A university hospital group is studying how to treat tumours of the digestive tract with a miniature X-ray source brought in through the mouth. It needs a table-top snake-arm robot that carries the source along a curved path, points it and holds it there. Work is on phantoms, indoors and dry, not on patients. A small firm builds each robot to order for one laboratory, ten a year, and the laboratory's technicians look after it.

The source is given: a tube 3 mm across and 10 mm long, with a 4 mm ferrule, on a 1.5 mm, 50 kV cable and two 1 mm water hoses. These run unbroken to a generator outside. Technicians must be able to change the source without taking the joints apart. Motion commands come from the laboratory's own controller. The stand must roll on the table.

| Need | Target or limit |
|---|---|
| Arm diameter, straight | at most 22 mm |
| Reach, housing front to tip | at least 400 mm |
| Bending: any 150 mm of exposed arm | 90° up, down, left and right |
| Bending speed | at least 30°/s |
| Straight advance | at least 35 mm at 1.5 mm/s |
| Payload, unsupported, in any pose | 1 g |
| Tip movement under a light sideways touch | at most 2 mm in all |
| Drive power lost | arm keeps its pose |
| Arm height above table | 200 to 280 mm |
| Stand without arm | within 160 × 160 × 320 mm |
| Mass | at most 3 kg |
| Downward touch on tip, arm straight | 1 N without overturning |
| Supply | 6 V, 25 W continuous |
| Emergency stop | ends motion and beam despite one fault; no restart by itself |

# The design

**What the bending target asks**

Any 150 mm of arm must turn 90° in four directions, so each such stretch needs hinges in two planes. A hinge inside a 22 mm arm folds well to one side only. Towards its lugs it can reach 115°, but away from them a closed ring meets the next link at about 58°, so I limit that side to 57°. Two hinges per plane then give 114°, and they must fall within 150 mm.

I choose five modules of 67.52 mm, each with a level and an upright hinge 11 mm apart: ten joints. From J1 to the tip is 5 × 67.52 + 8.1 = 346 mm. A straight slide adds the advance.

**Where the motors go**

Tendons from the base would lighten the arm. But a tendon bent through two right angles at a friction of 0.15 loses 38% of its pull, and the loss changes with the path. The tip's position would change with it.

So the motors ride in the arm. A motor lying along its hinge does not fit: the smallest gearmotor here is 24.6 mm long, over the 22 mm limit. Laid lengthwise, one to a link, it needs about 51 mm per joint. Any 150 mm would then hold too few hinges. Two motors side by side, facing opposite ways, serve the hinges at both ends of one link.

Each motor's axis lies 5.2 mm off centre and cuts its hinge, as a bevel pair needs. The other half of the link becomes a D-shaped window for cable, hoses and leads. Caps and rings are 20 mm across, link bodies 18.2 mm. The rims of the bevel wheels stand up to 1.1 mm out of that round, on one side of each hinge.

**Torque at the joints**

The arm beyond J1 weighs about 84 g, with its centre 150 mm out: 0.084 × 9.81 × 0.150 = 0.12 N·m. A 2:1 bevel pair that passes 82% multiplies motor torque by 1.64.

| Joints | Gearhead | Rated / peak, N·m | Arm asks, N·m |
|---|---|---|---|
| J1 | 8 mm, 1024:1 | 0.164 / 0.246 | 0.124 |
| J2–J5 | 7 mm, 625:1 | 0.090 / 0.164 | J3 0.08, J2 up to 0.12 |
| J6–J10 | 5.8 mm, 625:1 | 0.041 / 0.098 | J7 0.017, J6 up to 0.04 |

The 5.8 mm unit could not lift J2 even at its peak, and would hold J3 at about twice its rating. The 7 mm unit is the largest that two to a link allow: it leaves 0.5 mm of wall, and only with the motors leaning inward by 0.5°.

The lines and the 1 g payload add load. With them I estimate 0.14 N·m at J1 and 0.13 at J2 with the arm raised and swung sideways. J2 can lift that, as its peak is 0.164; but it is above its rating, so how long it can hold it has to be tested. A lasting hold needs a lighter arm or a bevel ratio of 0.13 / (0.055 × 0.82) = 2.9:1 at J2, and neither is drawn yet. Six modules of 64.12 mm would ask 0.169 of J2, just over its peak, and from that pose it would lift only once the outer joints were bent. Five longer ones still reach far enough, though in a coarser curve: J1 stands 23 mm ahead of the housing's edge and the slide feeds 32 mm, so 23 + 32 + 346 = 401 mm.

**Small gears, two metals**

The wheels have 24 teeth on a 10.4 mm pitch circle, the pinions 12 on 5.2 mm, with a 1.4 mm face. At J1's peak the tooth force is 0.246 / 0.00457 = 54 N, or, with a mean module of 0.38 mm and a form factor of 0.35, 54 / (1.4 × 0.38 × 0.35) = 290 MPa at the tooth root. The wheels of J1 to J5 and all pinions are therefore hardened 420 stainless steel. At J6 to J10 it is at most 21 N and 115 MPa, against a yield of about 500. J6's working 0.04 N·m gives 47 MPa, which even doubled for the notch stays under the 160 or so that 7075 bears in fatigue. So anodised 7075 serves and saves weight far out.

Each wheel sits on a 2 mm flatted shaft, and both ends of its toothed sector lie against the ring to carry the torque. Two bronze bushes screwed into the cap from outside set mesh and end float, so no shims are needed.

**Link bodies and rings**

Links 3 to 5 are powder-printed PA12, hollow round the motors. In links 1 to 5 a screwed plug holds each motor from behind, and reaches it with a 3.4 mm nose; J1's motor, in the base link, is only bonded in. In links 1 and 2 the 0.5 mm wall is too thin to print dependably, and the bush seats carry steady load, so these are bored from PEEK rod. Caps and the base link are 6061 aluminium, rings 7075. At ten robots a year nothing repays a mould: parts are turned, milled, laser-cut or printed.

**The slide**

The base link's hollow steel neck is clamped in an aluminium carriage on two miniature guides. A bush in the housing's nose steadies the base link. At full feed the arm's 0.82 N hangs 233 mm ahead of the guides' middle. If the bush, 16.4 mm ahead of it, took all of that moment, it would carry 12 N and add about 2.3 N of friction at 0.2. The spindle motor gives 10 N rated and 25 N peak. Its M3 × 0.5 screw, behind 64:1 at 15,000 rpm, moves 1.95 mm/s and locks itself. Stroke is 40 mm. A rod on the carriage stands out through a slit rubber strip and shows the position.

**Lines that must follow every bend**

A joint at 115° draws about 7 mm of line, so ten draw 70 mm. The lines are heat-set to waves in the windows that store 12.2 mm in links 1 and 2 and 16.6 mm in the others: 74 mm. The feed's travel rolls off a loop behind the carriage. From there the lines go through the housing floor and a 7 mm bore in the support's web into the cabinet. How well the waves spring back, and whether the lines keep clear of the open gears, needs a test. The waves bend the 50 kV cable to a radius of 5.25 mm, 3.5 times its diameter; its maker has yet to be asked whether it bears that flexing.

**A stand that does not tip**

At full feed the tip is 406 mm ahead of the front wheels' contact, 37.5 mm from the middle. The stand's 21.4 N gives 0.80 N·m against 0.17 from the arm: (0.80 − 0.17) / 0.406 = 1.55 N. With an aluminium base plate it would be 1.0 N, with nothing to spare, so the base is 12 mm steel, about 0.9 kg. The top plate stays aluminium; in steel it would take the robot to about 3.3 kg. Cabinet and panel are laser-cut from 1.5 mm steel sheet, and the cabinet is bent. Top plate and Z-shaped support are milled aluminium; the support's 75 mm bring the arm's axis to 243.5 mm.

**Stop, boards and supply**

Three five-channel driver boards serve eleven motors, and a power board feeds them. The laboratory's controller plugs into the panel and commands them over RS-485. Two force-guided relays in series cut the motor rail and the generator's interlock. Each has its own stop-button contact. A key starts them only if both have dropped. The stop and the radiation lamp sit on a separate table station.

Gearmotors, guides, castors, feet, source, sockets and the stop station are bought.

**Assembly and service**

The boards go on the base plate first. Top plate, support and cabinet are joined and set over them; castors, feet and the housing with its slide follow. The base link enters through the nose, and two set screws reach its neck through holes in the housing wall. The arm follows joint by joint, outward. To change a source, one screw frees the dome, and the cable gland in the panel is eased. The old tail draws in a cord, and the cord draws in the new tail. No joint is taken apart, but whether the tail slips past the motor leads must be tried before release.

**Check against the brief**

The hinge springs and the change that J2 needs are not yet in the model that follows, and they hold up its release.

| Target | Verdict |
|---|---|
| Diameter | met, 21.2 mm measured across the bevel wheels' rims |
| Reach | met as drawn, 400.7 mm from the housing's foremost edge; the tolerances of printed links and housing have yet to be added up against the 0.7 mm to spare |
| Bending | met, 114° on the weaker side |
| Bending speed | met, 44°/s at J1, 72°/s elsewhere |
| Advance | met, 40 mm at 1.95 mm/s |
| 1 g in any pose | missed for a lasting hold: in the worst pose J2 lifts 0.13 N·m, under its peak of 0.164 but above its rating of 0.090, so its bevel ratio or the arm's weight must change; J6 comes to its own rating and is to be tested |
| Tip movement | missed: 0.015 mm of backlash at five upright hinges adds up to 2.9 mm, before gearhead play |
| Pose without power | to be tested: no brakes, only gearhead friction, on which the emergency stop relies too; it must hold 0.14 N·m at J1 and 0.13 at J2, or brakes have to be added |
| Arm height | met, 243.5 mm |
| Stand size | met, 144 × 122 × 288 mm |
| Mass | met, 2.4 kg estimated |
| Overturning | met by calculation, 1.55 N |
| Supply | met, (2 + 0.4 + 0.32) A × 6 V = 16 W; the rails are laid out for brief peaks of 28 W |
| Stop | to be tested: two relays in series and the keyed restart are laid out for it |

Both misses stay open. Stronger gearheads do not fit the diameter, and no hinge is preloaded. Each upright hinge must get a spring that holds its teeth and gearhead to one side; its torque has to be worked out, as the motor must carry that too, and J2 has only 0.164 − 0.13 = 0.03 N·m to spare at its peak and none for a lasting hold, so with a spring it needs more than 2.9:1. Room for it beside the lines is still to be shown, and so is the tip's movement in raised and swung poses, where the arm's weight can cancel the spring. Motor sensors cannot see the play, and the arm is zeroed in a straight fixture. The castors have no brakes, so a light push rolls the stand. That could take it over the table's edge, so four rubber feet carry it while it works. A hexagon key screws them down through the corners of the base plate, 47 mm from the middle and so further out than the wheels, until the wheels are clear of the table. The gears are open, which suits phantoms only.

design.py (build123d, millimetres) builds the pieces and their assembly, and ends with product, the parts list, where each made piece names the folder of its shop programs. Its other words: bodies: what moves as one, the first standing still; joins: how the copies of a body hold; joints: a tree, each at 0 in the pose drawn; couples: gears, screws, belts and cables; rolls: how it runs on the floor; cables: drawn only; order: each copy with the way it comes from, and how far; show: about six seconds of the product at work; along: threaded on before the wire is fixed; beside: lies by the product; bends: pressed aside as the other moves; yearly: how many are made in a year; spec: the ratings, loads, sizes and flows of such a product; drives: what moves each axis; tools: tool points with their payload. Part 1 of 3:

FILE: design.py
"""Ten-axis snake arm that carries a miniature X-ray source, on its feed box and castered stand."""
import math
from collections import namedtuple

from build123d import *


# ---- Arm. A joint's pieces share one frame: X along the arm, hinge at x = 0, cap toward +X, lugs toward +Z.
ARM_D, BODY_D, LINK, SPAN, MODULES = 20, 18.2, 56.52, 11, 5
OFFSET = 5.2  # hinges and motors lie this far off the centre line
FIT = 0.05  # clearance of a spigot, taken off the shaft
POSE = [(8, 8), (12, 0), (-11, 0), (15, 0), (-15, 0)]  # level and upright hinge of each module
OPEN, CLOSED = 115, -57

CAP_FACE, BODY_END, CAP_BACK, CAP_MOUTH, CAP_BEVEL, CAP_LEAD = 6, 10, 14.5, 18.1, 21, 0.1
CAP_LUG_IN, CAP_LUG_OUT, CAP_LUG_LOW, CAP_LUG_END, CAP_LUG_ROUND = 5.5, 7, 2.8, 2.1, 2
CAP_LUG_TOP, CAP_NOTCH = 7.4, 1.5  # reliefs that let the ring swing to 115 degrees
MOUTH_CORNER = 1.6  # corners that the cutter leaves
OIL_D, OIL_X = 1.4, 9.1
SCREW_X, SCREW_CSK, SCREW_CLEAR = 12.3, 3.1, 1.7
SCREW_ANGLES, SPARE_ANGLE = (-40, 40), 135  # from the lugs; the third hole stays empty
DEEP_TAP, SHORT_TAP = (3.6, 4.15), (2.7, 3.25)  # depths of thread and drill for M1.6
SCREW_PILOT, SPARE_HOLE = (1.3, 3.7), (1.25, 1.8)  # size and depth for a thread-forming screw, and of the third hole

RING_FACE, RING_BORE, RING_BEVEL, RING_BOSS, RING_CORNER = 4, 17.8, 7, 3.2, 1.6
RING_LUG_IN, RING_LUG_OUT, RING_LUG_END, RING_LUG_ROUND = 4.1, 5.3, 2, 2
RING_SEAT, RING_ARCH = 2.3, 8.2  # the boss on which both wheels bear, and the arch between two lugs
RING_NOTCH = 1  # relief for the pinion at 115 degrees

SHAFT_D, SHAFT_FLAT, SHAFT_HALF, FLAT_START, JOURNAL_D, JOURNAL_END = 2, 0.7, 5.35, 3.9, 1.2, 6.5
SLIP, RUN, FLOAT = 0.025, 0.02, 0.01  # clearance of a slip or bonded seat, of a greased journal, and at a thrust face
BUSH_D, BUSH_PITCH, BUSH_HEX = 2.5, 0.35, (1.3, 0.45)  # two bushes are screwed in against the shaft's shoulders and so set the mesh and the end float
BUSH_L = CAP_LUG_OUT - SHAFT_HALF - FLOAT
SHAFT_LEAD, BORE_LEAD = (0.15, 0.4), 0.25  # lead-ins of the hinge shaft and of the bores that it enters

WHEEL_PITCH_D, PINION_TEETH, WHEEL_TEETH, FACE_WIDTH, BACKLASH = 10.4, 12, 24, 1.4, 0.015
MODULE, PRESSURE_ANGLE = WHEEL_PITCH_D / WHEEL_TEETH, 32.5  # pointed teeth, to suit a 60 degree cutter
ADDENDUM, DEDENDUM = 0.85 * MODULE, 1.1 * MODULE
PINION_CONE = math.degrees(math.atan(PINION_TEETH / WHEEL_TEETH))
CONE_LENGTH = MODULE * math.hypot(PINION_TEETH, WHEEL_TEETH) / 2
PINION_HUB_D, PINION_END = 3, 10.8
BEARING_X, BEARING_SHOULDER, BEARING_D, BEARING_SEAT = 5.45, BODY_END, 4, 3.7  # the hub runs in bronze from the back of its teeth on
PINION_HOLLOW = (2.2, 8.3)  # diameter and end, in front of the flatted bore
WHEEL_RIM, WHEEL_BACK, WHEEL_BOSS, WHEEL_GAPS = 3.55, 4.08, 3.6, 9
WHEEL_FLAT, WHEEL_MOUTH = RING_FACE - 0.03, 2.3  # both ends of the toothed sector lie against the ring, and carry the joint's torque
HUB_D, HUB_END, LOBE, LOBE_FACE, LOBE_CORNER = 3.8, -0.3, 2.7, 1.3, (-2.1, 2.4)
HUB_WAY = 1  # the cutter's way round the hub shortens the last teeth

# A gearmotor's sizes, its lean about the hinge, the thread that it goes in through and the length of its plug, the flat of the window beside it, and its gearhead's ratio and torques in mN m.
Drive = namedtuple("Drive", "head_d head_l motor_d motor_l lean plug_d plug_l flat ratio rated peak")
LIGHT = Drive(5.8, 12.6, 5, 12, 0, 6.5, 2.8, 0.3, 625, 25, 60)
ROOT = Drive(7, 13.7, 6, 12.7, 0.5, 7.5, 2.4, 1, 625, 55, 100)  # links 1 and 2 carry the rest of the arm, and take the next size
BASE = Drive(8, 16.6, 7, 15.4, 3, None, None, 1.9, 1024, 100, 150)  # in the base link
ROOT_LINKS = 2
DRIVES = [BASE, *[ROOT] * (2 * ROOT_LINKS), *[LIGHT] * (2 * (MODULES - ROOT_LINKS) - 1)]
MOTOR_FACE, COLLAR_L, CUP_L = 13.9, 0.5, 1.1
OUTPUT_D, OUTPUT_FLAT, OUTPUT_TIP = 1.5, 0.5, 8.5
PLUG_PITCH, PLUG_HEX, PLUG_NOSE = 0.5, 3, 3.4  # a plain nose reaches from the plug's thread to the motor
BODY_FAR, MOTOR_ROOM, BODY_WALL = LINK - BODY_END, MOTOR_FACE + CUP_L, 0.8
WINDOW_R, WINDOW_CORNER, SLOT_W, SLOT_PAST = 8.25, 2.8, 4.2, 0.3
SLOT_CUTTER, SLOT_RAMP, SLOT_REACH, SKIN_REACH = 6.8, 3, 1.9, 0.6  # in links 1 and 2 the web's slots are cut from the motors' bores
SLIT_W, SLIT_REACH, SLIT_FLOOR = 1.5, 5, LINK - MOTOR_ROOM - PLUG_NOSE  # way of a motor's lead past its plug's thread
BREATHER_D, BREATHER_X, BREATHER_ANGLE = 1, 19, 90  # small hole in each link's far side
WAVE_R, WAVE_SWING = 5.25, {ROOT: 4.5, LIGHT: 5.4}  # the lines' slack lies in a wave across each link's window

COLLAR_START, COLLAR_END, DOME_D, DOME_BORE, HOLDER_SEAT = 39.6, 48, 16.2, 14.4, 14.8
HOLDER_X, HOLDER_T, HOLDER_BOSS, HOLDER_L, HOLDER_HOLE = 52.9, 0.8, 5.6, 3.8, 3.1  # its skirt stands on the last link's end, and the dome holds it there
SOURCE_D, SOURCE_L, FERRULE = 3, 9.9, (4, 3)  # the tube goes in from the front, tail first, and is shut in between the holder's floor and the dome

# ---- Stand
CASTOR_X, CASTOR_Y, WHEEL_D, WHEEL_W, AXLE_D = 40, 31, 12.5, 7, 3
FORK_W, FORK_L, FORK_GAP, FORK_TOP, FORK_BRIDGE = 8.6, 21, 12.5, 15.5, 2.2
TRAIL, SWIVEL_D, SWIVEL_Z, STEM_D, STEM_L = 2.5, 8.4, 19.5, 4, 6
FEET = [(a * 47, b * 47) for a in (-1, 1) for b in (-1, 1)]  # clear of the swivelling castors
FOOT_D, FOOT_L, FOOT_PAD, FOOT_LIFT = 5, 25, (8, 6), 3  # drawn raised, so that the stand can roll
BASE_Z, BASE_L, BASE_W, PLATE_T, PLATE_R = 21.5, 106, 104, 12, 8
WAIST_MOUTH, WAIST_ROOT, WAIST_DEEP = 53, 38, 12
WAIST_R = 3.5  # corners that the cutter leaves
CABINET_L, CABINET_W, CABINET_H, SHEET, BEND_R = 95, 66, 106, 1.5, 1
FLANGE, FLANGE_Y, FLANGE_HOLE, RETURN = 14, (-17, 25), 9, 12.5
FLANGE_SINK, SEAM = SHEET + BEND_R, 0.1  # the flanges lie in pockets of both plates
BASE_SCREWS = [(s * (CABINET_L / 2 - FLANGE_HOLE), y) for s in (-1, 1) for y in (-12, 20)]
TOP_SCREWS = [(s * (CABINET_L / 2 - FLANGE_HOLE), y) for s in (-1, 1) for y in (-3, 11)]
PANEL_SCREWS = [(s * 40, z) for s in (-1, 1) for z in (10, CABINET_H - 10)]
PANEL_L = CABINET_L - 2 * (SHEET + BEND_R)
PENDANT_AT, KEY_AT = (-9, 88), (12, 88)  # on the far side
SOURCE_AT, CONTROL_AT, JACK_AT, EARTH_AT = (-20, 64), (2, 64), (22, 64), (-27, 48)  # on the far side
STATION_AT, STATION_SIZE, STATION_WALL, STOP_X, LAMP_X, PENDANT_D = (78, 122), (60, 40, 40), 2, -10, 19, 3  # the stop station stands on the table, and is pressed downward
EARTH_SCREW, LUG_T, CLINCH_HOLE = (-19, 25), 0.8, 4.2
PANEL_HOLES = [(PENDANT_AT, 12), (KEY_AT, 12), (SOURCE_AT, 12), (CONTROL_AT, 12), (JACK_AT, 8), (EARTH_AT, 6)]
VENTS, VENT_L, VENT_W = [(0, 14 + 7 * k) for k in range(5)], 44, 2.5
POCKET = FLANGE_SINK - SEAM
TOP_L, TOP_HOLE, ACCESS_D = 122, (26, 8), 5
GLAND_D, GLAND_PITCH, GLAND_L, GLAND_IN, GLAND_BORE, INSERT_L = 12, 1.5, 22, 8, 6, 8  # in the panel
INSERT_HOLES = [((-1.3, 0), 1.5), ((1, 1.2), 1.2), ((1, -1.2), 1.2)]  # its insert grips the 50 kV cable; steel sleeves keep it off both hoses
CABINET_Z = BASE_Z + PLATE_T
TOP_Z = CABINET_Z + CABINET_H
SUPPORT_Z = TOP_Z + PLATE_T
SUPPORT_H, SUPPORT_W, SUPPORT_X, SUPPORT_T, WEB, WEB_LEAN, TOE = 75, 25, 3.2, 8, 13, 31, 32.5
CHANNEL_D, SPOT_FACE = 7, (8, 2.6)  # cable way in the web, and the flat on which its drill starts
FOOT_SCREWS = [(x, y) for x in (-21, 11) for y in (-7, 7)]
M2_CLEAR, M2_BORE, M3_CLEAR, M3_BORE, FOOT_SINK, BASE_SINK = 2.2, 4.2, 3.4, 6, 6.5, 3.5
SUPPORT_TAP, TUB_TAP, TOP_TAP, STEM_TAP, PILLAR_TAP = (5.3, 6.2), (4.9, 5.7), (5.5, 7), (7.2, 8.5), (6, 7.5)  # depths of thread and drill
LEAN = math.tan(math.radians(WEB_LEAN))

BOARD_L, BOARD_W, BOARD_T, BOARD_Y, BOARD_R = 66, 48, 1.6, -5, 2
BOARD_HOLES = [(x, y) for x in (-29, 29) for y in (-20, 20)]
BUS_AT, BUS_NOTCH = (-24.5, -5.5), (4, 20)  # the ribbon loops inside the boards' outline, so that the cabinet passes over it
PILLAR_L, PILLAR_STUD, BOARDS = 9, 5, 4
SOCKET_XS, CHANNELS = [*range(-21, 15, 7), 21.5], 5  # along a driver board's far edge: five motors, then both limit switches
HALL_XS = [-20 + 8 * k for k in range(CHANNELS)]  # along the same edge, underneath: the motors' Hall sensors
POWER_SOCKETS = {"pendant": -9, "control": 1.5, "key": 10.5, "supply": 19}  # along the power board's far edge

# ---- Control box. Its pieces share one frame, with z = 0 under the tub.
BOX_Z = SUPPORT_Z + SUPPORT_H
TUB_H, TUB_WALL, AXIS_Z = 31.5, 2, 17
TUB_FOOT, TUB_RIM = (-33.5, -15.5, 61, 75, 19), (-43, -21, 65.5, 82.5, 23)  # nose, both corners, tail, half width
FLOOR_HOLE = (-19, 10)
BUNDLE, LOOP_X, FLOOR_BEND = (5.2, 3.6), 38, (-13.9, 4.6)  # the arm's lines roll in a loop behind the carriage, and turn down through the floor hole
CLIP_X, CLIP_L, CLIP_FOOT = 19, 4, 11.8  # holds the loop's fixed end on the floor
NOSE_CLEAR, NOSE_BUSH_D, NOSE_BUSH_BORE, NOSE_BUSH_X, NOSE_BUSH_L = 19.2, 20.5, 18.4, -33, 4
NOSE_SEAT, NOSE_BOSS_D, GLUE_HOLE = 21.1, 24.5, 1.5  # the bush goes in dry, centres itself on the fitted base link, and is then bonded through a hole from above
LID_EDGE, LID_WALL, LIP_H, LIP_GAP, LIP_T = 0.8, 1.8, 2, 0.3, 1.5
DOME_ROWS = [(-44, 0.1), (-36, 0.8), (-26, 2.9), (-12, 5.8), (5, 7.9), (22, 8.5), (40, 7.4), (56, 5.1), (68, 2.4), (77, 0.6), (84, 0.1)]
CROWN_X, CROWN_Z, CROWN_R, CROWN_W = 20, TUB_H + LID_EDGE + 8.5, 190, 7
SEAL_X, SEAL_W, SEAL_T, SEAL_SLIT, LID_SLOT = (-17.2, 22.6), 10, 0.5, 0.2, 6.6  # a flush rubber strip closes the rod's way; its lips part as the rod passes
LID_SCREW_X, LID_SCREW_Y, LID_SCREW_DOWN, LID_LUG = (-27, 54), 13, 4.5, (6, 7.4, 7.2)  # in the far wall and the tail
BED_Z, RIB_W, RIB_GAP = 4.5, 3.4, 4  # the rails lie on two ribs of the floor, each with a gap for leads
TUB_SCREWS, TUB_SCREW_SEAT = [(x, y) for x in (-6, 2) for y in (-3.5, 3.5)], (2.8, 4.8)  # countersunk M2.5
DOWELS, DOWEL_D, DOWEL_L, DOWEL_SLIP, DOWEL_DEEP = [(8, 0), (29, 0)], 2.5, 6, 2.52, 5.5  # align tub and support; the tub's holes are reamed in a jig that picks up the nose seat
RAIL_Y, RAIL_W, RAIL_H, RAIL_X, RAIL_L, RAIL_PITCH, RAIL_SINK = 8, 3, 2.6, 20.8, 99, 10, 0.5  # MGN3 guide
RAIL_SCREWS = [(RAIL_X + RAIL_PITCH * (k + 0.5), s * RAIL_Y) for s in (-1, 1) for k in range(-5, 5)]
BLOCK_X, BLOCK_L, BLOCK_W, BLOCK_TOP, BLOCK_HOLES = 17.4, 16, 8, 4, 5.5
BLOCK_SCREWS = [(BLOCK_X + a * BLOCK_HOLES / 2, s * RAIL_Y) for s in (-1, 1) for a in (-1, 1)]
CARRIAGE_X, CARRIAGE_W, CARRIAGE_Z, CARRIAGE_TOP, WEDGE, RAIL_NOTCH = (5, 30.5), 26, 6.2, 27, 18, (3.8, 1.3)
SOLE_Z, SOLE_T, SOLE_ROOM, HEAD_ROOM = BED_Z + BLOCK_TOP, 2, (19.4, 24.3, 1.6), 2.3  # guide blocks and sole lie in a pocket under the carriage
SOLE_SCREWS = [(BLOCK_X + s * 5.5, 0) for s in (-1, 1)]
J1_X, FEED_IN, FEED_OUT = -66, 8, 32
TUBE_END, TUBE_BORE, TUBE_FLOOR, MOTOR_BORE = 70, 14, 44, BASE.head_d + 0.15  # the base link is hollow behind its motor
WAY_D, WAY_AT, MOUTH_DEEP = 5.4, 5.3, 11  # cable way of the base link
NECK_D, NECK_BORE, NECK_FLAT, NECK_END, NECK_FLANGE, NECK_EXIT = 8, 5.6, 3.6, 27, (15, 4), 6.4  # a hollow neck joins the base link to the carriage
NECK_SCREW_XS, NECK_SCREW_L, NECK_FLAT_X, EXIT_CHAMFER = (14, 22), 4, 11, 0.8  # on the carriage's far side
LINER_T, WEB_LINER_L, PLATE_LINER_L, NECK_LINER = 0.3, 83, 13, (28, 0.15)  # sleeves in web, top plate and neck
SPINDLE_AT, SPINDLE_D, SPINDLE_PITCH, SPINDLE_TIP, SPINDLE_CLEAR = (-9, 23.3), 3, 0.5, -9, 3.6
FEED_MOTOR_D, FEED_MOTOR_L, FEED_NOSE_D = 8, 25, 6
NUT_D, NUT_L, NUT_FLANGE, NUT_SEAT = 5, 6, (6, 1), 5.2  # the nut centres itself on the screw before its adhesive sets
BRACKET_X, BRACKET_Y, BRACKET_W, BRACKET_T, BRACKET_R, BRACKET_L, BRACKET_HEAD = 41, -13, 6, 2, 2, 18, 10  # carries the feed motor
BRACKET_SKIM = 0.2  # its head is faced square and tapped after bending, which aims the feed screw
BRACKET_SCREWS, BRACKET_CLEAR = [(BRACKET_X + x, BRACKET_Y) for x in (7, 15)], 2
FEED_X = BRACKET_X + BRACKET_T - BRACKET_SKIM
MAGNET_AT, MAGNET_D, MAGNET_SEAT, SENSOR_SIZE, SENSOR_Z = (28.8, 11.45), 2, (2.1, 1.05), (8, 4, 1.2), 3.5
SENSORS = [(MAGNET_AT[0] + travel, 12) for travel in (FEED_IN, -FEED_OUT)]
ROD_X, ROD_LEAN, ROD_D, ROD_L = 17.9, 15, 5, 36
PARKED_X = ROD_X - (CROWN_Z - SEAL_T / 2 - CARRIAGE_TOP) * math.tan(math.radians(ROD_LEAN))
ROD_SEAT, ROD_SINK, STUD_D, STUD_L, ROD_HOLE = 5.2, 0.8, 3, 4.3, 7

LOW = (Align.CENTER, Align.CENTER, Align.MIN)
FLIP = Plane((0, 0, 0), x_dir=(-1, 0, 0), z_dir=(0, 1, 0)).location  # half a turn about the line between both motors
RING_FLIP, LINK_FLIP = Pos(-SPAN, 0, 0) * FLIP, Pos(LINK, 0, 0) * FLIP
BOTH_ENDS = (Pos(), LINK_FLIP)
ON_HINGE = Plane((0, 0, OFFSET), x_dir=(1, 0, 0), z_dir=(0, 1, 0)).location
ON_MOTOR = Plane((0, 0, OFFSET), x_dir=(0, 1, 0), z_dir=(1, 0, 0)).location
TO_WINDOW, TO_SLOT, TO_NEIGHBOUR = [Rot(0, 0, a) for a in (225, 213, 315)]  # on a motor's axis, X toward the window, a cut slot or the other motor
ALONG_X, UPSIDE_DOWN = Plane.YZ.location, Rot(180, 0, 0)
IN_WINDOW = Plane((0, 0, 0), x_dir=(1, 0, 0), z_dir=(0, -1, -1)).location  # Y across the window, Z away from its flat
IN_WEB = Pos(SUPPORT_X, 0, SUPPORT_H / 2) * Rot(0, -WEB_LEAN, 0)
ON_ROD = Pos(ROD_X, 0, CARRIAGE_TOP) * Rot(0, -ROD_LEAN, 0) * Pos(0, 0, -ROD_SINK)
ON_SPINDLE = Pos(0, *SPINDLE_AT) * ALONG_X
WEB_TOP, WEB_MOUTH = SUPPORT_X - SUPPORT_H / 2 * LEAN, SUPPORT_H / 2 * math.hypot(1, LEAN)


def sin(a):
    return math.sin(math.radians(a))


def cos(a):
    return math.cos(math.radians(a))


def radial(x, angle, r):
    """A place on the arm's round, Z pointing outward."""
    return Pos(x, 0, 0) * Rot(-angle, 0, 0) * Pos(0, 0, r)


def swung(angle):
    return Pos(0, 0, OFFSET) * Rot(0, angle, 0) * Pos(0, 0, -OFFSET)


def on_motor(drive):
    """On the axis of pinion and motor, Z pointing away from the hinge."""
    return swung(drive.lean) * ON_MOTOR


def turned(*points):
    """A body of revolution about Z through (radius, z) points."""
    with BuildPart() as body:
        with BuildSketch(Plane.XZ):
            Polygon(*points, align=None)
        revolve(axis=Axis.Z)
    return body.part


def pin(d, z0, z1):
    return turned((0, z0), (d / 2, z0), (d / 2, z1), (0, z1))


def tapped(d, core, tap, drill):
    """A blind tapped hole below z = 0, ending in the drill's point."""
    return turned((0, 1), (d / 2, 1), (d / 2, -tap), (core / 2, -tap), (core / 2, -drill), (0, -drill - 0.3 * core))


def flatted(d, flat):
    with BuildSketch() as section:
        Circle(d / 2)
        with Locations((flat + d, 0)):
            Rectangle(2 * d, 2 * d, mode=Mode.SUBTRACT)
    return section.sketch


def lead_in(z):
    """The chamfer of a hinge bore whose mouth is at that height, facing down."""
    return turned((0, z), (SHAFT_D / 2 + BORE_LEAD, z), (0, z + SHAFT_D / 2 + BORE_LEAD))


# ---------------------------------------------------------------- arm
def cap_mouth():
    with BuildSketch() as mouth:
        Circle(CAP_MOUTH / 2)
        with Locations(*[(s * (CAP_LUG_IN + 5), CAP_LUG_LOW + 5) for s in (-1, 1)]):
            Rectangle(10, 10, mode=Mode.SUBTRACT)
        fillet([v for v in mouth.vertices() if math.hypot(v.X, v.Y) > CAP_MOUTH / 2 - 0.1], MOUTH_CORNER)
    return mouth.sketch


def lug_pair(inner, outer, low, top):
    with BuildSketch() as lugs:
        with Locations(*[(s * (inner + outer) / 2, (low + top) / 2) for s in (-1, 1)]):
            Rectangle(outer - inner, top - low)
        Circle(ARM_D / 2, mode=Mode.INTERSECT)
    return lugs.sketch


def make_end_cap():
    with BuildPart() as lugs:
        with BuildSketch(Plane.YZ.offset(-CAP_LUG_END)):
            add(lug_pair(CAP_LUG_IN, CAP_LUG_OUT, CAP_LUG_LOW, CAP_LUG_TOP))
        extrude(amount=CAP_FACE + CAP_LUG_END)
        fillet(lugs.edges().group_by(Axis.X)[0].group_by(Axis.Z)[0], CAP_LUG_ROUND)
    with BuildPart() as cap:
        with BuildSketch(Plane.YZ.offset(CAP_FACE)):
            Circle(ARM_D / 2)
            add(cap_mouth(), mode=Mode.SUBTRACT)
        extrude(amount=CAP_BACK - CAP_FACE)
        with Locations(ALONG_X):
            add(turned((0, BODY_END), (BODY_D / 2, BODY_END), (BODY_D / 2, CAP_BACK - CAP_LEAD), (BODY_D / 2 + CAP_LEAD, CAP_BACK), (0, CAP_BACK)), mode=Mode.SUBTRACT)
        with BuildSketch(Plane.XZ):
            Polygon((CAP_FACE, 0), (CAP_FACE, -11), (CAP_FACE + 11 * math.tan(math.radians(CAP_BEVEL)), -11), align=None)
        extrude(amount=ARM_D, both=True, mode=Mode.SUBTRACT)
        with Locations((CAP_FACE, 0, ARM_D / 2)):
            Box(2 * CAP_NOTCH, 2 * CAP_LUG_IN, ARM_D - 2 * CAP_LUG_LOW, mode=Mode.SUBTRACT)
        add(lugs.part)
        with Locations(ON_HINGE):
            Cylinder(BUSH_D / 2, 2 * CAP_LUG_OUT + 0.2, mode=Mode.SUBTRACT)
        with Locations(radial(OIL_X, 0, ARM_D / 2)):
            Cylinder(OIL_D / 2, 4, mode=Mode.SUBTRACT)
        with Locations(*[radial(SCREW_X, a, ARM_D / 2) for a in SCREW_ANGLES]):
            add(countersunk(2), mode=Mode.SUBTRACT)
    return cap.part


def countersunk(depth, clear=SCREW_CLEAR, head=SCREW_CSK, above=0.1):
    """The seat of a countersunk screw below z = 0."""
    return turned((0, above), (head / 2 + above, above), (clear / 2, (clear - head) / 2), (clear / 2, -depth), (0, -depth))


def ring_opening():
    with BuildSketch() as opening:
        Circle(RING_BORE / 2)
        near, far, arch = RING_SEAT + 5, RING_BOSS + 5, RING_ARCH + 5
        with Locations((near, near), (-far, far), (far, -far), (0, arch), (arch, 0)):
            Rectangle(10, 10, mode=Mode.SUBTRACT)
        fillet([v for v in opening.vertices() if math.hypot(v.X, v.Y) < 2 * RING_BOSS], RING_LUG_IN - RING_BOSS - 0.1)
        fillet([v for v in opening.vertices() if math.hypot(v.X, v.Y) > RING_ARCH], RING_CORNER)
    return opening.sketch


def ring_lugs():
    with BuildPart() as lugs:
        with BuildSketch(Plane.YZ.offset(-RING_FACE)):
            add(lug_pair(RING_LUG_IN, RING_LUG_OUT, RING_BOSS, ARM_D / 2))
        extrude(amount=RING_FACE + RING_LUG_END)
        fillet(lugs.edges().group_by(Axis.X)[-1].group_by(Axis.Z)[0], RING_LUG_ROUND)
        with BuildSketch(Plane(ON_HINGE)):
            add(flatted(SHAFT_D, SHAFT_FLAT))
        extrude(amount=ARM_D / 2, mode=Mode.SUBTRACT)
        with Locations(ON_HINGE):
            add(pin(SHAFT_D, -ARM_D / 2, 0), mode=Mode.SUBTRACT)
            add(lead_in(-RING_LUG_OUT), mode=Mode.SUBTRACT)
    return lugs.part


def ring_reliefs():
    with BuildPart() as reliefs:
        with BuildSketch(Plane.XZ):
            Polygon((-RING_FACE, 0), (-RING_FACE, -11), (-RING_FACE - 11 * math.tan(math.radians(RING_BEVEL)), -11), align=None)
        extrude(amount=ARM_D, both=True)
        with Locations((-RING_FACE, 0, ARM_D / 2)):
            Box(2 * RING_NOTCH, 2 * RING_SEAT - 0.1, ARM_D / 2)
    return reliefs.part


def make_connecting_ring():
    with BuildPart() as ring:
        with BuildSketch(Plane.YZ.offset(RING_FACE - SPAN)):
            Circle(ARM_D / 2)
            add(ring_opening(), mode=Mode.SUBTRACT)
        extrude(amount=SPAN - 2 * RING_FACE)
        for side in (Pos(), RING_FLIP):
            with Locations(side):
                add(ring_reliefs(), mode=Mode.SUBTRACT)
        with Locations(Pos(), RING_FLIP):
            add(ring_lugs())
    return ring.part


def window(drive):
    """The cable window, opposite both motors."""
    with BuildSketch() as shape:
        Circle(WINDOW_R)
        add(beyond(drive.flat), mode=Mode.INTERSECT)
        fillet([v for v in shape.vertices() if abs(v.X + v.Y + drive.flat * math.sqrt(2)) < 0.01], WINDOW_CORNER)
    return shape.sketch


def beyond(distance):
    """All that lies further than that from the centre line, on the window's side."""
    with BuildSketch() as side:
        with Locations(Rot(0, 0, 45) * Pos(-distance - ARM_D / 2, 0)):
            Rectangle(ARM_D, ARM_D)
    return side.sketch


def rod_outline(start, end):
    r = (BODY_D - FIT) / 2
    return turned((0, start), (r - 0.3, start), (r, start + 0.3), (r, end - 0.3), (r - 0.3, end), (0, end))


def body_holes(angles, ends=BOTH_ENDS):
    return [end * radial(SCREW_X, a, BODY_D / 2) for end in ends for a in angles]


def motor_seat(drive):
    """Seat of the bush, cup of the gearhead, and the motor's way, which is the core of the plug's thread at the link's other end."""
    bush, cup, way = BEARING_SEAT / 2, drive.head_d / 2, (drive.plug_d - PLUG_PITCH) / 2
    return turned((0, 0), (bush, 0), (bush, MOTOR_FACE), (cup, MOTOR_FACE), (cup, MOTOR_ROOM - 0.3), (way, MOTOR_ROOM), (way, LINK), (0, LINK))


def web_slot():
    """Opens a motor's room to the window, for its lead."""
    start, end = MOTOR_ROOM + SLOT_PAST, motor_rear(LIGHT) + SLOT_PAST
    with BuildPart() as slot:
        with BuildSketch(Plane(IN_WINDOW).offset(LIGHT.flat + WINDOW_CORNER)):
            with Locations(((start + end) / 2, OFFSET * sin(45))):
                SlotOverall(end - start, SLOT_W)
        extrude(amount=-LIGHT.flat - WINDOW_CORNER - OFFSET * cos(45))
    return slot.part


def root_slot():
    """The same slot as a T-slot cutter leaves it, which works outward from the motor's bore."""
    start, end = MOTOR_FACE + SLOT_PAST, motor_rear(ROOT)
    with BuildPart() as slot:
        for reach, z in ((0, start), (SLOT_REACH, start + SLOT_RAMP), (SLOT_REACH, end - SLOT_RAMP), (0, end)):
            with BuildSketch(Plane(TO_SLOT * Pos(reach, 0, z))):
                Circle(SLOT_CUTTER / 2)
        loft(ruled=True)
    return slot.part


def lead_slit():
    """Opens a plug's thread to the window. The lead leaves its motor sideways, and slides along here as the motor goes in."""
    with BuildPart() as slit:
        with BuildSketch(Plane(TO_WINDOW * Pos(SLIT_REACH / 2, 0, SLIT_FLOOR))):
            SlotCenterToCenter(SLIT_REACH, SLIT_W)
        extrude(amount=LINK - SLIT_FLOOR)
    return slit.part


def motor_rear(drive):
    return MOTOR_FACE + drive.head_l + drive.motor_l


def bored_body(drive):
    """One piece, alike at both ends: a web parts the window from the two motors."""
    with BuildPart() as body:
        with Locations(ALONG_X):
            add(rod_outline(BODY_END, BODY_FAR))
        with BuildSketch(Plane.YZ):
            add(window(drive))
        extrude(amount=LINK, mode=Mode.SUBTRACT)
        for end in BOTH_ENDS:
            with Locations(end * on_motor(drive)):
                add(motor_seat(drive), mode=Mode.SUBTRACT)
                add(lead_slit(), mode=Mode.SUBTRACT)
        with Locations(*body_holes([SPARE_ANGLE])):
            add(pilot(*SPARE_HOLE), mode=Mode.SUBTRACT)
        with Locations(radial(BREATHER_X, BREATHER_ANGLE, BODY_D / 2)):
            Cylinder(BREATHER_D / 2, 3, mode=Mode.SUBTRACT)
    return body.part


def make_link_body():
    """As sintered: the plugs' threads are tapped into the motors' ways."""
    with BuildPart() as body:
        add(bored_body(LIGHT))
        with BuildSketch(Plane.YZ.offset(MOTOR_ROOM)):  # hollow round the motors, to save weight
            Circle(WINDOW_R)
            add(beyond(LIGHT.flat - BODY_WALL), mode=Mode.SUBTRACT)
        extrude(amount=LINK - 2 * MOTOR_ROOM, mode=Mode.SUBTRACT)
        with Locations(*BOTH_ENDS):
            add(web_slot(), mode=Mode.SUBTRACT)
        with Locations(*body_holes(SCREW_ANGLES)):
            add(pilot(*SCREW_PILOT), mode=Mode.SUBTRACT)
    return body.part


def make_root_link_body():
    """The same body, bored from rod for the next size of motor."""
    with BuildPart() as body:
        add(bored_body(ROOT))
        with Locations(*[end * on_motor(ROOT) for end in BOTH_ENDS]):
            add(pin(ROOT.plug_d, LINK - MOTOR_FACE, LINK), mode=Mode.SUBTRACT)
            add(root_slot(), mode=Mode.SUBTRACT)
            with Locations(TO_NEIGHBOUR * Pos(SKIN_REACH, 0, 0)):  # takes the skin from between both bores
                add(pin(SLOT_CUTTER, MOTOR_ROOM, LINK - MOTOR_ROOM), mode=Mode.SUBTRACT)
        with Locations(*body_holes(SCREW_ANGLES)):
            add(tapped(1.6, 1.25, *SHORT_TAP), mode=Mode.SUBTRACT)
    return body.part


def make_base_link():
    seat, deep = NECK_FLANGE
    with BuildPart() as link:
        with Locations(ALONG_X):
            add(rod_outline(BODY_END, TUBE_END))
            add(pin(TUBE_BORE, TUBE_FLOOR, TUBE_END), mode=Mode.SUBTRACT)
            add(pin(seat, TUBE_END - deep, TUBE_END), mode=Mode.SUBTRACT)
        with BuildSketch(Plane.YZ):
            add(window(BASE))
        extrude(amount=BODY_END + MOUTH_DEEP, mode=Mode.SUBTRACT)
        with Locations(IN_WINDOW * Pos(0, 0, WAY_AT) * ALONG_X * UPSIDE_DOWN):
            add(pilot(WAY_D, TUBE_FLOOR + WAY_D), mode=Mode.SUBTRACT)
        with Locations(on_motor(BASE)):
            add(pin(BEARING_SEAT, 0, MOTOR_FACE), mode=Mode.SUBTRACT)
            add(pin(MOTOR_BORE, MOTOR_FACE, TUBE_FLOOR + 1), mode=Mode.SUBTRACT)
            add(pin(BEARING_D + 0.2, 0, BEARING_SHOULDER), mode=Mode.SUBTRACT)
        with Locations(*body_holes(SCREW_ANGLES, [Pos()])):
            add(tapped(1.6, 1.25, *SHORT_TAP), mode=Mode.SUBTRACT)
    return link.part


def neck_outline():
    """Outside and bore, each from the flange to the tail."""
    flange, r, bore, start, end = (NECK_FLANGE[0] - FIT) / 2, (NECK_D - SLIP) / 2, NECK_BORE / 2, TUBE_END - NECK_FLANGE[1], NECK_END - J1_X
    return ([(flange - 0.3, start), (flange, start + 0.3), (flange, TUBE_END), (r, TUBE_END), (r, end - 0.4), (r - 0.4, end)],
            [(bore + 1.5, start), (bore, start + 2.5), (bore, end - 0.3), (bore + 0.3, end)])


def make_link_neck():
    outside, bore = neck_outline()
    with BuildPart() as neck:
        with Locations(ALONG_X):
            add(turned(*outside, *bore[::-1]))
        with Locations((NECK_FLAT_X - J1_X, NECK_FLAT, 0)):
            Box(NECK_END, NECK_D, NECK_D, align=(Align.MIN, Align.MIN, Align.CENTER), mode=Mode.SUBTRACT)
    return neck.part


def pilot(d, depth):
    """A blind drilled hole below z = 0."""
    return turned((0, 1), (d / 2, 1), (d / 2, -depth), (0, -depth - 0.3 * d))


def make_hinge_shaft():
    r, j = (SHAFT_D - SLIP) / 2, (JOURNAL_D - RUN) / 2
    half = [(r, SHAFT_HALF - SHAFT_LEAD[1]), (r - SHAFT_LEAD[0], SHAFT_HALF), (j, SHAFT_HALF), (j, JOURNAL_END - 0.15), (j - 0.15, JOURNAL_END), (0, JOURNAL_END)]
    with BuildPart() as shaft:
        add(turned(*half, *[(a, -z) for a, z in half[::-1]]))
        with Locations((SHAFT_FLAT - SLIP / 2 + 1, 0, -FLAT_START)):
            Box(2, 4, 2 * JOURNAL_END, align=LOW, mode=Mode.SUBTRACT)
    return shaft.part


def bush_outline(bore, d, length, lead):
    return (bore / 2, 0), (d / 2 - lead, 0), (d / 2, 2 * lead), (d / 2, length), (bore / 2, length)


def make_lug_bush():
    with BuildPart() as bush:
        add(turned(*bush_outline(JOURNAL_D, BUSH_D, BUSH_L, 0.15)))
        with BuildSketch(Plane.XY.offset(BUSH_L)):
            RegularPolygon(BUSH_HEX[0] / 2, 6, major_radius=False)
        extrude(amount=-BUSH_HEX[1], mode=Mode.SUBTRACT)
    return bush.part


def headed_outline(bore, head_d, seat_d, front, shoulder, end):
    """A bush that is bonded in up to its head; heights are those of the joint's frame."""
    r = (seat_d - SLIP) / 2
    return (bore / 2, end), (r - 0.05, end), (r, end - 0.2), (r, shoulder), (head_d / 2, shoulder), (head_d / 2, front), (bore / 2, front)


PINION_BUSH = headed_outline(PINION_HUB_D, BEARING_D, BEARING_SEAT, BEARING_X, BEARING_SHOULDER, MOTOR_FACE)


def make_pinion_bush():
    return turned(*PINION_BUSH)


def on_cone(cone, length, height):
    """(radius, z) at that length along a pitch cone and that height above it, the height given at the heel."""
    height *= length / CONE_LENGTH
    return length * sin(cone) + height * cos(cone), length * cos(cone) - height * sin(cone)


def involute(angle):
    return math.tan(angle) - angle


def gap_flank(cone, height):
    """Half the width of a tooth gap and its height, on the involute of the heel's equivalent spur gear."""
    pitch_r = CONE_LENGTH * math.tan(math.radians(cone))
    angle = ((math.pi * MODULE + BACKLASH) / 4 / pitch_r - involute(math.radians(PRESSURE_ANGLE))
             + involute(math.acos(pitch_r * cos(PRESSURE_ANGLE) / (pitch_r + height))))
    return (pitch_r + height) * math.sin(angle), (pitch_r + height) * math.cos(angle) - pitch_r


def gap_outline(cone):
    """Root corner, knee, middle and top of a flank; below the knee it is the straight side of a 60 degree cutter."""
    knee, middle, top = (gap_flank(cone, h * MODULE) for h in (-0.25, 0.4, 1.2))
    return (knee[0] - (knee[1] + DEDENDUM) * math.tan(math.radians(30)), -DEDENDUM), knee, middle, top


def tooth_gap(cone):
    with BuildPart() as gap:
        for k in (0.6, 1.1):
            root, knee, middle, top = [(k * w, k * h) for w, h in gap_outline(cone)]
            way = Vector(sin(cone), 0, cos(cone))
            other = lambda p: (-p[0], p[1])
            with BuildSketch(Plane(way * k * CONE_LENGTH, x_dir=(0, -1, 0), z_dir=way)):
                with BuildLine():
                    Polyline(other(knee), other(root), root, knee)
                    ThreePointArc(knee, middle, top)
                    Polyline(top, (0, top[1] + 0.3), other(top))
                    ThreePointArc(other(top), other(middle), other(knee))
                make_face()
        loft(ruled=True)
    return gap.part


def cone_corners(cone):
    """Toe root, toe tip, heel tip and heel root of a bevel blank."""
    toe = CONE_LENGTH - FACE_WIDTH
    return on_cone(cone, toe, -DEDENDUM - 0.05), on_cone(cone, toe, ADDENDUM), on_cone(cone, CONE_LENGTH, ADDENDUM), on_cone(cone, CONE_LENGTH, -DEDENDUM - 0.05)


def pinion_blank(end):
    _, toe, tip, heel = cone_corners(PINION_CONE)
    r = (PINION_HUB_D - RUN) / 2
    return [(0, toe[1]), toe, tip, heel, (r, heel[1]), (r, end - 0.2), (r - 0.2, end), (0, end)]


def make_bevel_pinion():
    with BuildPart() as pinion:
        add(turned(*pinion_blank(PINION_END)))
        with PolarLocations(0, PINION_TEETH, 180 / PINION_TEETH):
            add(tooth_gap(PINION_CONE), mode=Mode.SUBTRACT)
        add(pin(PINION_HOLLOW[0], 0, PINION_HOLLOW[1]), mode=Mode.SUBTRACT)
        extrude(flatted(OUTPUT_D, OUTPUT_FLAT), PINION_END, mode=Mode.SUBTRACT)
    return pinion.part


def wheel_hub():
    """Round toward the teeth, and widening to a blunt lobe toward the ring."""
    r, a, (x, y) = HUB_D / 2, 62, LOBE_CORNER
    with BuildSketch() as hub:
        with BuildLine():
            CenterArc((0, 0), r, -a, 2 * a)
            for s in (1, -1):
                TangentArc((r * cos(a), s * r * sin(a)), (x, s * y), tangent=(-sin(a), s * cos(a)))
            Polyline((x, y), (-LOBE, LOBE_FACE), (-LOBE, -LOBE_FACE), (x, -y))
        make_face()
    return hub.sketch


def wheel_blank():
    floor, toe, tip, _ = cone_corners(90 - PINION_CONE)
    return [(0, floor[1]), floor, toe, tip, (tip[0], WHEEL_RIM), (WHEEL_BOSS / 2, WHEEL_RIM), (WHEEL_BOSS / 2, WHEEL_BACK), (0, WHEEL_BACK)]


def wheel_cutaway():
    """Toward the ring the rim is cut back to the hub."""
    half = [(-LOBE, LOBE_FACE), (-WHEEL_FLAT, WHEEL_MOUTH), (-WHEEL_FLAT, ARM_D / 2), (-ARM_D / 2, ARM_D / 2)]
    with BuildSketch() as cutaway:
        Polygon(*half, *[(x, -y) for x, y in half[::-1]], align=None)
    return cutaway.sketch


def make_bevel_wheel():
    with BuildPart() as wheel:
        add(turned(*wheel_blank()))
        with Locations(*[Rot(0, 0, k * 360 / WHEEL_TEETH) for k in range(-WHEEL_GAPS, WHEEL_GAPS + 1)]):
            add(tooth_gap(90 - PINION_CONE), mode=Mode.SUBTRACT)
        extrude(wheel_cutaway(), WHEEL_BACK, mode=Mode.SUBTRACT)
        with BuildSketch():
            add(wheel_hub())
            offset(amount=HUB_WAY)
        extrude(amount=wheel_blank()[0][1], mode=Mode.SUBTRACT)
        with BuildSketch(Plane.XY.offset(HUB_END)):
            add(wheel_hub())
        extrude(amount=WHEEL_RIM - HUB_END)
        extrude(flatted(SHAFT_D, SHAFT_FLAT), ARM_D, both=True, mode=Mode.SUBTRACT)
        add(lead_in(HUB_END), mode=Mode.SUBTRACT)
    return wheel.part


def make_steel_wheel():
    """The same wheel, hardened, for the five joints that carry the arm."""
    return make_bevel_wheel()


def make_motor_plug(drive=LIGHT):
    r, length = drive.plug_d / 2, PLUG_NOSE + drive.plug_l
    with BuildPart() as plug:
        add(turned((0, 0), (r - 0.85, 0), (r - 0.85, PLUG_NOSE), (r - 0.35, PLUG_NOSE), (r, PLUG_NOSE + 0.35), (r, length - 0.35), (r - 0.35, length), (0, length)))
        with BuildSketch():
            RegularPolygon(PLUG_HEX / 2, 6, major_radius=False)
        extrude(amount=length, mode=Mode.SUBTRACT)
    return plug.part


def make_root_plug():
    return make_motor_plug(ROOT)


def make_tip_dome():
    with BuildPart() as dome:
        with BuildSketch(Plane.XZ):
            with BuildLine():
                Polyline((DOME_D / 2, LINK), (DOME_D / 2, COLLAR_END), (ARM_D / 2, COLLAR_END), (ARM_D / 2, COLLAR_START), (BODY_D / 2 + 0.3, COLLAR_START),
                         (BODY_D / 2, COLLAR_START + 0.3), (BODY_D / 2, BODY_FAR), (HOLDER_SEAT / 2, BODY_FAR), (HOLDER_SEAT / 2, HOLDER_X + HOLDER_T),
                         (DOME_BORE / 2, HOLDER_X + HOLDER_T), (DOME_BORE / 2, LINK))
                CenterArc((0, LINK), DOME_BORE / 2, 0, 90)
                Line((0, LINK + DOME_BORE / 2), (0, LINK + DOME_D / 2))
                CenterArc((0, LINK), DOME_D / 2, 0, 90)
            make_face()
        revolve(axis=Axis.Z)
        with Locations(dome_screw()):
            add(countersunk(2), mode=Mode.SUBTRACT)
    return dome.part


def dome_screw():
    """On the far side of the collar."""
    return ALONG_X.inverse() * LINK_FLIP * radial(SCREW_X, SCREW_ANGLES[1], ARM_D / 2)


def make_source_holder():
    r, seat, skirt = (HOLDER_SEAT - FIT) / 2, FERRULE[0] / 2, BODY_FAR - HOLDER_X
    with BuildPart() as holder:
        add(turned((HOLDER_HOLE / 2, 0), (r - HOLDER_T, 0), (r - HOLDER_T, skirt), (r, skirt), (r, HOLDER_T), (HOLDER_BOSS / 2, HOLDER_T), (HOLDER_BOSS / 2, HOLDER_L),
                   (seat, HOLDER_L), (seat, HOLDER_T), (HOLDER_HOLE / 2, HOLDER_T)))
    return holder.part


# ---------------------------------------------------------------- control box
def tub_plan(z, inset=0.0):
    """The tub's outline at that height: straight flanks between two arcs."""
    nose, front, rear, tail, half = [a + (b - a) * z / TUB_H for a, b in zip(TUB_FOOT, TUB_RIM)]
    with BuildSketch() as plan:
        with BuildLine():
            front, rear, half = front + inset / 10, rear - inset / 3, half - inset
            Line((front, -half), (rear, -half))
            ThreePointArc((rear, -half), (tail - inset, 0), (rear, half))
            Line((rear, half), (front, half))
            ThreePointArc((front, half), (nose + inset, 0), (front, -half))
        make_face()
    return plan.sketch


def tub_body(z0, z1, inset=0.0):
    with BuildPart() as body:
        for z in (z0, z1):
            with BuildSketch(Plane.XY.offset(z)):
                add(tub_plan(z, inset))
        loft(ruled=True)
    return body.part


def lid_screws():
    """Places on the tub's wall, Z pointing outward."""
    shell, z = tub_body(0, TUB_H), TUB_H - LID_SCREW_DOWN
    rays = [*[Axis((x, TUB_RIM[4] + 1, z), (0, -1, 0)) for x in LID_SCREW_X], Axis((TUB_RIM[3] + 1, LID_SCREW_Y, z), (-1, 0, 0))]
    hits = [shell.find_intersection_points(ray)[0] for ray in rays]
    return [Plane(point, x_dir=normal.cross(Vector(0, 0, 1)), z_dir=normal).location for point, normal in hits]

def make_tub():
    on_axis = Pos(0, 0, AXIS_Z) * ALONG_X
    with BuildPart() as boss:
        with Locations(on_axis):
            add(pin(NOSE_BOSS_D, TUB_RIM[0], NOSE_BUSH_X + NOSE_BUSH_L))
        add(tub_body(0, TUB_H, TUB_WALL / 2), mode=Mode.INTERSECT)
    with BuildPart() as tub:
        add(tub_body(0, TUB_H))
        add(tub_body(TUB_WALL, TUB_H + 1, TUB_WALL), mode=Mode.SUBTRACT)
        add(boss.part)
        with BuildSketch(Plane.XY.offset(TUB_WALL)):
            with Locations(*[(RAIL_X, s * RAIL_Y) for s in (-1, 1)]):
                Rectangle(RAIL_L, RIB_W)
            with Locations((FLOOR_HOLE[0], 0)):
                Rectangle(RIB_GAP, CARRIAGE_W, mode=Mode.SUBTRACT)
        extrude(amount=BED_Z - TUB_WALL)
        with Locations(*[(x, y - 0.3, TUB_WALL) for x, y in SENSORS]):
            Box(SENSOR_SIZE[0], SENSOR_SIZE[1] + 0.6, SENSOR_Z - TUB_WALL, align=LOW)
        for screws, clear in ((RAIL_SCREWS, SCREW_CLEAR), (BRACKET_SCREWS, BRACKET_CLEAR)):
            with Locations(*[Pos(x, y, RAIL_SINK) * UPSIDE_DOWN for x, y in screws]):
                add(countersunk(BED_Z, clear, above=RAIL_SINK), mode=Mode.SUBTRACT)
        with Locations(on_axis):
            add(pin(NOSE_CLEAR, TUB_RIM[0] - 1, NOSE_BUSH_X), mode=Mode.SUBTRACT)
            add(pin(NOSE_SEAT, NOSE_BUSH_X, NOSE_BUSH_X + NOSE_BUSH_L), mode=Mode.SUBTRACT)
        with Locations((FLOOR_HOLE[0], 0)):
            Cylinder(FLOOR_HOLE[1] / 2, 2 * TUB_WALL + 1, mode=Mode.SUBTRACT)
        with Locations(*[(x, y, TUB_WALL) for x, y in TUB_SCREWS]):
            add(countersunk(TUB_WALL, *TUB_SCREW_SEAT), mode=Mode.SUBTRACT)
        with Locations(*DOWELS):
            Cylinder(DOWEL_SLIP / 2, 2 * TUB_WALL + 1, mode=Mode.SUBTRACT)
        with Locations((NOSE_BUSH_X + NOSE_BUSH_L / 2, 0, AXIS_Z)):
            Cylinder(GLUE_HOLE / 2, NOSE_BOSS_D, align=LOW, mode=Mode.SUBTRACT)
        with Locations(*neck_screws(CARRIAGE_W / 2)):  # the neck's set screws and their driver pass through the far wall
            Cylinder(M3_CLEAR / 2, CARRIAGE_W, align=LOW, mode=Mode.SUBTRACT)
        with Locations(*lid_screws()):
            Cylinder(1.3, 3 * TUB_WALL, mode=Mode.SUBTRACT)
    return tub.part


def under_dome(drop):
    half, foot = TUB_RIM[4] + 0.6, TUB_H + LID_EDGE - drop
    with BuildPart() as dome:
        for x, rise in DOME_ROWS:
            with BuildSketch(Plane.YZ.offset(x)):
                with BuildLine():
                    Line((-CROWN_W / 2, foot + rise), (CROWN_W / 2, foot + rise))
                    for s in (-1, 1):
                        TangentArc((s * CROWN_W / 2, foot + rise), (s * half, foot), tangent=(s, 0))
                    Polyline((half, foot), (half, 0), (-half, 0), (-half, foot))
                make_face()
        loft()
    return dome.part


def seal_plan(width):
    with BuildSketch() as plan:
        with Locations((sum(SEAL_X) / 2, 0)):
            SlotCenterToCenter(SEAL_X[1] - SEAL_X[0], width)
    return plan.sketch


def on_crown(plan, low, high):
    """That plan as a layer between two heights over the lid's crown."""
    with BuildPart() as layer:
        with BuildSketch(Plane.XY.offset(TUB_H)):
            add(plan)
        extrude(amount=TUB_H)
        with Locations(Pos(CROWN_X, 0, CROWN_Z - CROWN_R) * Rot(90, 0, 0)):
            Cylinder(CROWN_R + high, 2 * SEAL_W, mode=Mode.INTERSECT)
            Cylinder(CROWN_R + low, 2 * SEAL_W, mode=Mode.SUBTRACT)
    return layer.part


def seal_blank():
    """Slit over the length of the lid's slot, with a hole where the rod is parked."""
    with BuildSketch() as blank:
        add(seal_plan(SEAL_W))
        with Locations((sum(SEAL_X) / 2, 0)):
            Rectangle(SEAL_X[1] - SEAL_X[0] + LID_SLOT, SEAL_SLIT, mode=Mode.SUBTRACT)
        with Locations((PARKED_X, 0)):
            Circle(ROD_D / 2 + 0.2, mode=Mode.SUBTRACT)
    return blank.sketch


def make_lid_seal():
    return on_crown(seal_blank(), -SEAL_T, 0)


def make_lid():
    lip = TUB_WALL + LIP_GAP
    with BuildPart() as room:
        with BuildSketch():
            add(tub_plan(TUB_H - LIP_H, lip + LIP_T))
        extrude(amount=2 * TUB_H)
        add(under_dome(LID_WALL), mode=Mode.INTERSECT)
    with BuildPart() as lugs:
        with Locations(*[place * Pos(0, 0, -LID_LUG[2]) for place in lid_screws()]):
            Box(*LID_LUG, align=LOW)
        add(tub_body(TUB_H / 2, TUB_H + 1, lip + 0.05), mode=Mode.INTERSECT)
    with BuildPart() as lid:
        with BuildSketch(Plane.XY.offset(TUB_H)):
            add(tub_plan(TUB_H))
        extrude(amount=TUB_H)
        add(under_dome(0), mode=Mode.INTERSECT)
        add(tub_body(TUB_H - LIP_H, TUB_H, lip))
        add(room.part, mode=Mode.SUBTRACT)
        add(lugs.part)
        with Locations(*lid_screws()):
            Cylinder(0.85, 16, mode=Mode.SUBTRACT)
        add(on_crown(seal_plan(SEAL_W + 0.1), -SEAL_T, 1), mode=Mode.SUBTRACT)
        with BuildSketch(Plane.XY.offset(TUB_H)):
            add(seal_plan(LID_SLOT))
        extrude(amount=TUB_H, mode=Mode.SUBTRACT)
    return lid.part


def make_nose_bush():
    with BuildPart() as bush:
        add(turned(*bush_outline(NOSE_BUSH_BORE, NOSE_BUSH_D, NOSE_BUSH_L, 0.2)))
    return bush.part


def make_line_clip():
    width, height = BUNDLE
    with BuildPart() as clip:
        with BuildSketch(Plane.YZ):
            RectangleRounded(width + 2 * BODY_WALL, 2 * (height + BODY_WALL), 1 + BODY_WALL)
            Rectangle(CLIP_FOOT, 3 * BODY_WALL)
            RectangleRounded(width, 2 * height, 1, mode=Mode.SUBTRACT)
        extrude(amount=CLIP_L / 2, both=True)
        split(bisect_by=Plane.XY)
    return clip.part


def bend_section(points, thickness, radius):
    """A strip of sheet along the left of a polyline that follows its outer face and turns left by right angles."""
    outer = [Vector(*p) for p in points]
    normals = [Vector(-(b - a).Y, (b - a).X).normalized() for a, b in zip(outer, outer[1:])]
    shifts = [normals[0], *[a + b for a, b in zip(normals, normals[1:])], normals[-1]]
    inner = [p + n * thickness for p, n in zip(outer, shifts)]
    with BuildSketch() as section:
        with BuildLine():
            FilletPolyline(*outer, radius=radius + thickness)
            FilletPolyline(*inner, radius=radius)
            Line(outer[0], inner[0])
            Line(outer[-1], inner[-1])
        make_face()
    return section.sketch


def bracket_upright():
    """Seen along the feed, from the end of the bend upward."""
    (y, z), r, near, far, foot = SPINDLE_AT, BRACKET_HEAD / 2, BRACKET_Y - BRACKET_W / 2, BRACKET_Y + BRACKET_W / 2, TUB_WALL + BRACKET_T + BRACKET_R
    with BuildSketch() as upright:
        Polygon((near, foot), (far, foot), (far, foot + 3), (y + r, z - r), (y + r, z + r), (y - r, z + r), (near, z - r), align=None)
        fillet(upright.vertices().group_by(Axis.Y)[-1], 3)
    return upright.sketch


def make_feed_bracket():
    with BuildPart() as bracket:
        with BuildSketch(Plane.XZ.offset(-BRACKET_Y)):
            add(bend_section([(BRACKET_X, TUB_WALL + BRACKET_T + BRACKET_R + 1), (BRACKET_X, TUB_WALL), (BRACKET_X + BRACKET_L, TUB_WALL)], BRACKET_T, BRACKET_R))
        extrude(amount=BRACKET_W / 2, both=True)
        with BuildSketch(Plane.YZ.offset(BRACKET_X)):
            add(bracket_upright())
        extrude(amount=BRACKET_T)
        with Locations(ON_SPINDLE * Pos(0, 0, FEED_X)):
            Box(2 * BRACKET_HEAD, BRACKET_HEAD, BRACKET_T, align=LOW, mode=Mode.SUBTRACT)
            Cylinder(FEED_NOSE_D / 2, 3 * BRACKET_T, mode=Mode.SUBTRACT)
        with Locations(*BRACKET_SCREWS):
            Cylinder(0.8, 10, mode=Mode.SUBTRACT)
    return bracket.part


def carriage_notches():
    """For both rails, and at the back for the lines' clip."""
    with BuildSketch() as notches:
        with Locations(*[(BLOCK_X, s * RAIL_Y) for s in (-1, 1)]):
            Rectangle(2 * BLOCK_L, RAIL_NOTCH[0])
        with Locations((CARRIAGE_X[1], 0)):
            Rectangle(BLOCK_L - 4, BLOCK_W)
    return notches.sketch


def sole_room():
    with BuildSketch() as room:
        with Locations((BLOCK_X, 0)):
            RectangleRounded(*SOLE_ROOM)
    return room.sketch


def neck_screws(r):
    return [Pos(0, 0, AXIS_Z) * radial(x, 90, r) for x in NECK_SCREW_XS]


def make_carriage():
    (front, rear), ceiling = CARRIAGE_X, SOLE_Z + SOLE_T
    with BuildPart() as carriage:
        with BuildSketch(Plane.XZ):
            Polygon((front, CARRIAGE_Z), (rear, CARRIAGE_Z), (rear, CARRIAGE_TOP), (front + (CARRIAGE_TOP - CARRIAGE_Z) * math.tan(math.radians(WEDGE)), CARRIAGE_TOP), align=None)
        extrude(amount=CARRIAGE_W / 2, both=True)
        extrude(sole_room(), ceiling, mode=Mode.SUBTRACT)
        extrude(carriage_notches(), CARRIAGE_Z + RAIL_NOTCH[1], mode=Mode.SUBTRACT)
        with Locations(Pos(0, 0, AXIS_Z) * ALONG_X):
            add(pin(NECK_D, front, NECK_END), mode=Mode.SUBTRACT)
            add(turned((0, NECK_END), (NECK_EXIT / 2, NECK_END), (NECK_EXIT / 2, rear - EXIT_CHAMFER), (NECK_EXIT / 2 + EXIT_CHAMFER, rear), (0, rear)), mode=Mode.SUBTRACT)
        with Locations(ON_SPINDLE):
            add(pin(SPINDLE_CLEAR, front, rear), mode=Mode.SUBTRACT)
            add(pin(NUT_SEAT, rear - NUT_L - 0.5, rear), mode=Mode.SUBTRACT)
        with Locations(*BLOCK_SCREWS):
            add(pin(M2_BORE, ceiling, ceiling + HEAD_ROOM), mode=Mode.SUBTRACT)
        with Locations(*SOLE_SCREWS):
            add(pin(1.6, ceiling, AXIS_Z), mode=Mode.SUBTRACT)
        with Locations(*neck_screws(0)):
            add(pin(3, 0, CARRIAGE_W), mode=Mode.SUBTRACT)
        with Locations(ON_ROD):
            add(pin(ROD_SEAT, 0, ROD_SEAT), mode=Mode.SUBTRACT)
            add(pin(STUD_D, -ROD_HOLE, 0), mode=Mode.SUBTRACT)
        with Locations((*MAGNET_AT, CARRIAGE_Z)):
            add(pin(MAGNET_SEAT[0], 0, MAGNET_SEAT[1]), mode=Mode.SUBTRACT)
    return carriage.part


def sole_plan():
    with BuildSketch() as plan:
        with Locations((BLOCK_X, 0)):
            RectangleRounded(SOLE_ROOM[0] - 0.4, SOLE_ROOM[1] - 0.4, SOLE_ROOM[2])
    return plan.sketch


def make_carriage_sole():
    with BuildPart() as sole:
        extrude(sole_plan(), SOLE_T)
        with Locations(*BLOCK_SCREWS):
            Hole(M2_CLEAR / 2)
        with Locations(*[Pos(x, y, 0) * UPSIDE_DOWN for x, y in SOLE_SCREWS]):
            add(countersunk(SOLE_T), mode=Mode.SUBTRACT)
    return sole.part


def make_feed_nut():
    r = NUT_D / 2
    with BuildPart() as nut:
        add(turned((SPINDLE_D / 2, -NUT_L), (r - 0.2, -NUT_L), (r, 0.4 - NUT_L), (r, 0), (NUT_FLANGE[0] / 2, 0), (NUT_FLANGE[0] / 2, NUT_FLANGE[1]), (SPINDLE_D / 2, NUT_FLANGE[1])))
    return nut.part


def make_actuator_rod():
    with BuildPart() as rod:
        add(turned((0, -STUD_L), (STUD_D / 2 - 0.3, -STUD_L), (STUD_D / 2, 0.3 - STUD_L), (STUD_D / 2, -0.9), (STUD_D / 2 - 0.3, -0.9), (STUD_D / 2 - 0.3, 0),
                   (ROD_D / 2, 0), (ROD_D / 2, ROD_L), (0, ROD_L)))
        fillet(rod.edges().sort_by(Axis.Z)[-1], 2)
    return rod.part


# ---------------------------------------------------------------- stand
def support_profile():
    """The Z is the same turned by half a turn."""
    h, t = SUPPORT_H / 2, SUPPORT_T
    half = [((-TOE, -h), 5), ((h * LEAN + WEB / 2, -h), 2), ((-(h - t) * LEAN + WEB / 2, h - t), 6.5), ((TOE + t * LEAN, h - t), 2)]
    corners = [((SUPPORT_X + s * x, h + s * z), r) for s in (1, -1) for (x, z), r in half]
    with BuildSketch() as profile:
        Polygon(*[p for p, _ in corners], align=None)
        for p, r in corners:
            fillet(profile.vertices().sort_by_distance((*p, 0))[0], r)
    return profile.sketch


def make_z_support():
    with BuildPart() as support:
        with BuildSketch(Plane.XZ):
            add(support_profile())
        extrude(amount=SUPPORT_W / 2, both=True)
        with Locations(IN_WEB):
            Cylinder(CHANNEL_D / 2, 2 * SUPPORT_H, mode=Mode.SUBTRACT)
        with Locations(IN_WEB, IN_WEB * UPSIDE_DOWN):
            add(pin(SPOT_FACE[0], WEB_MOUTH - SPOT_FACE[1], SUPPORT_H), mode=Mode.SUBTRACT)
        with Locations(*[Pos(x, y, 0) * UPSIDE_DOWN for x, y in FOOT_SCREWS]):
            add(tapped(3, 2.5, *SUPPORT_TAP), mode=Mode.SUBTRACT)
        with Locations(*[(x, y, SUPPORT_H) for x, y in TUB_SCREWS]):
            add(tapped(2.5, 2.05, *TUB_TAP), mode=Mode.SUBTRACT)
        with Locations(*[(x, y, SUPPORT_H) for x, y in DOWELS]):
            add(pilot(DOWEL_D, DOWEL_DEEP), mode=Mode.SUBTRACT)
    return support.part


def top_plan():
    with BuildSketch() as plan:
        RectangleRounded(TOP_L, TOP_L, PLATE_R)
    return plan.sketch
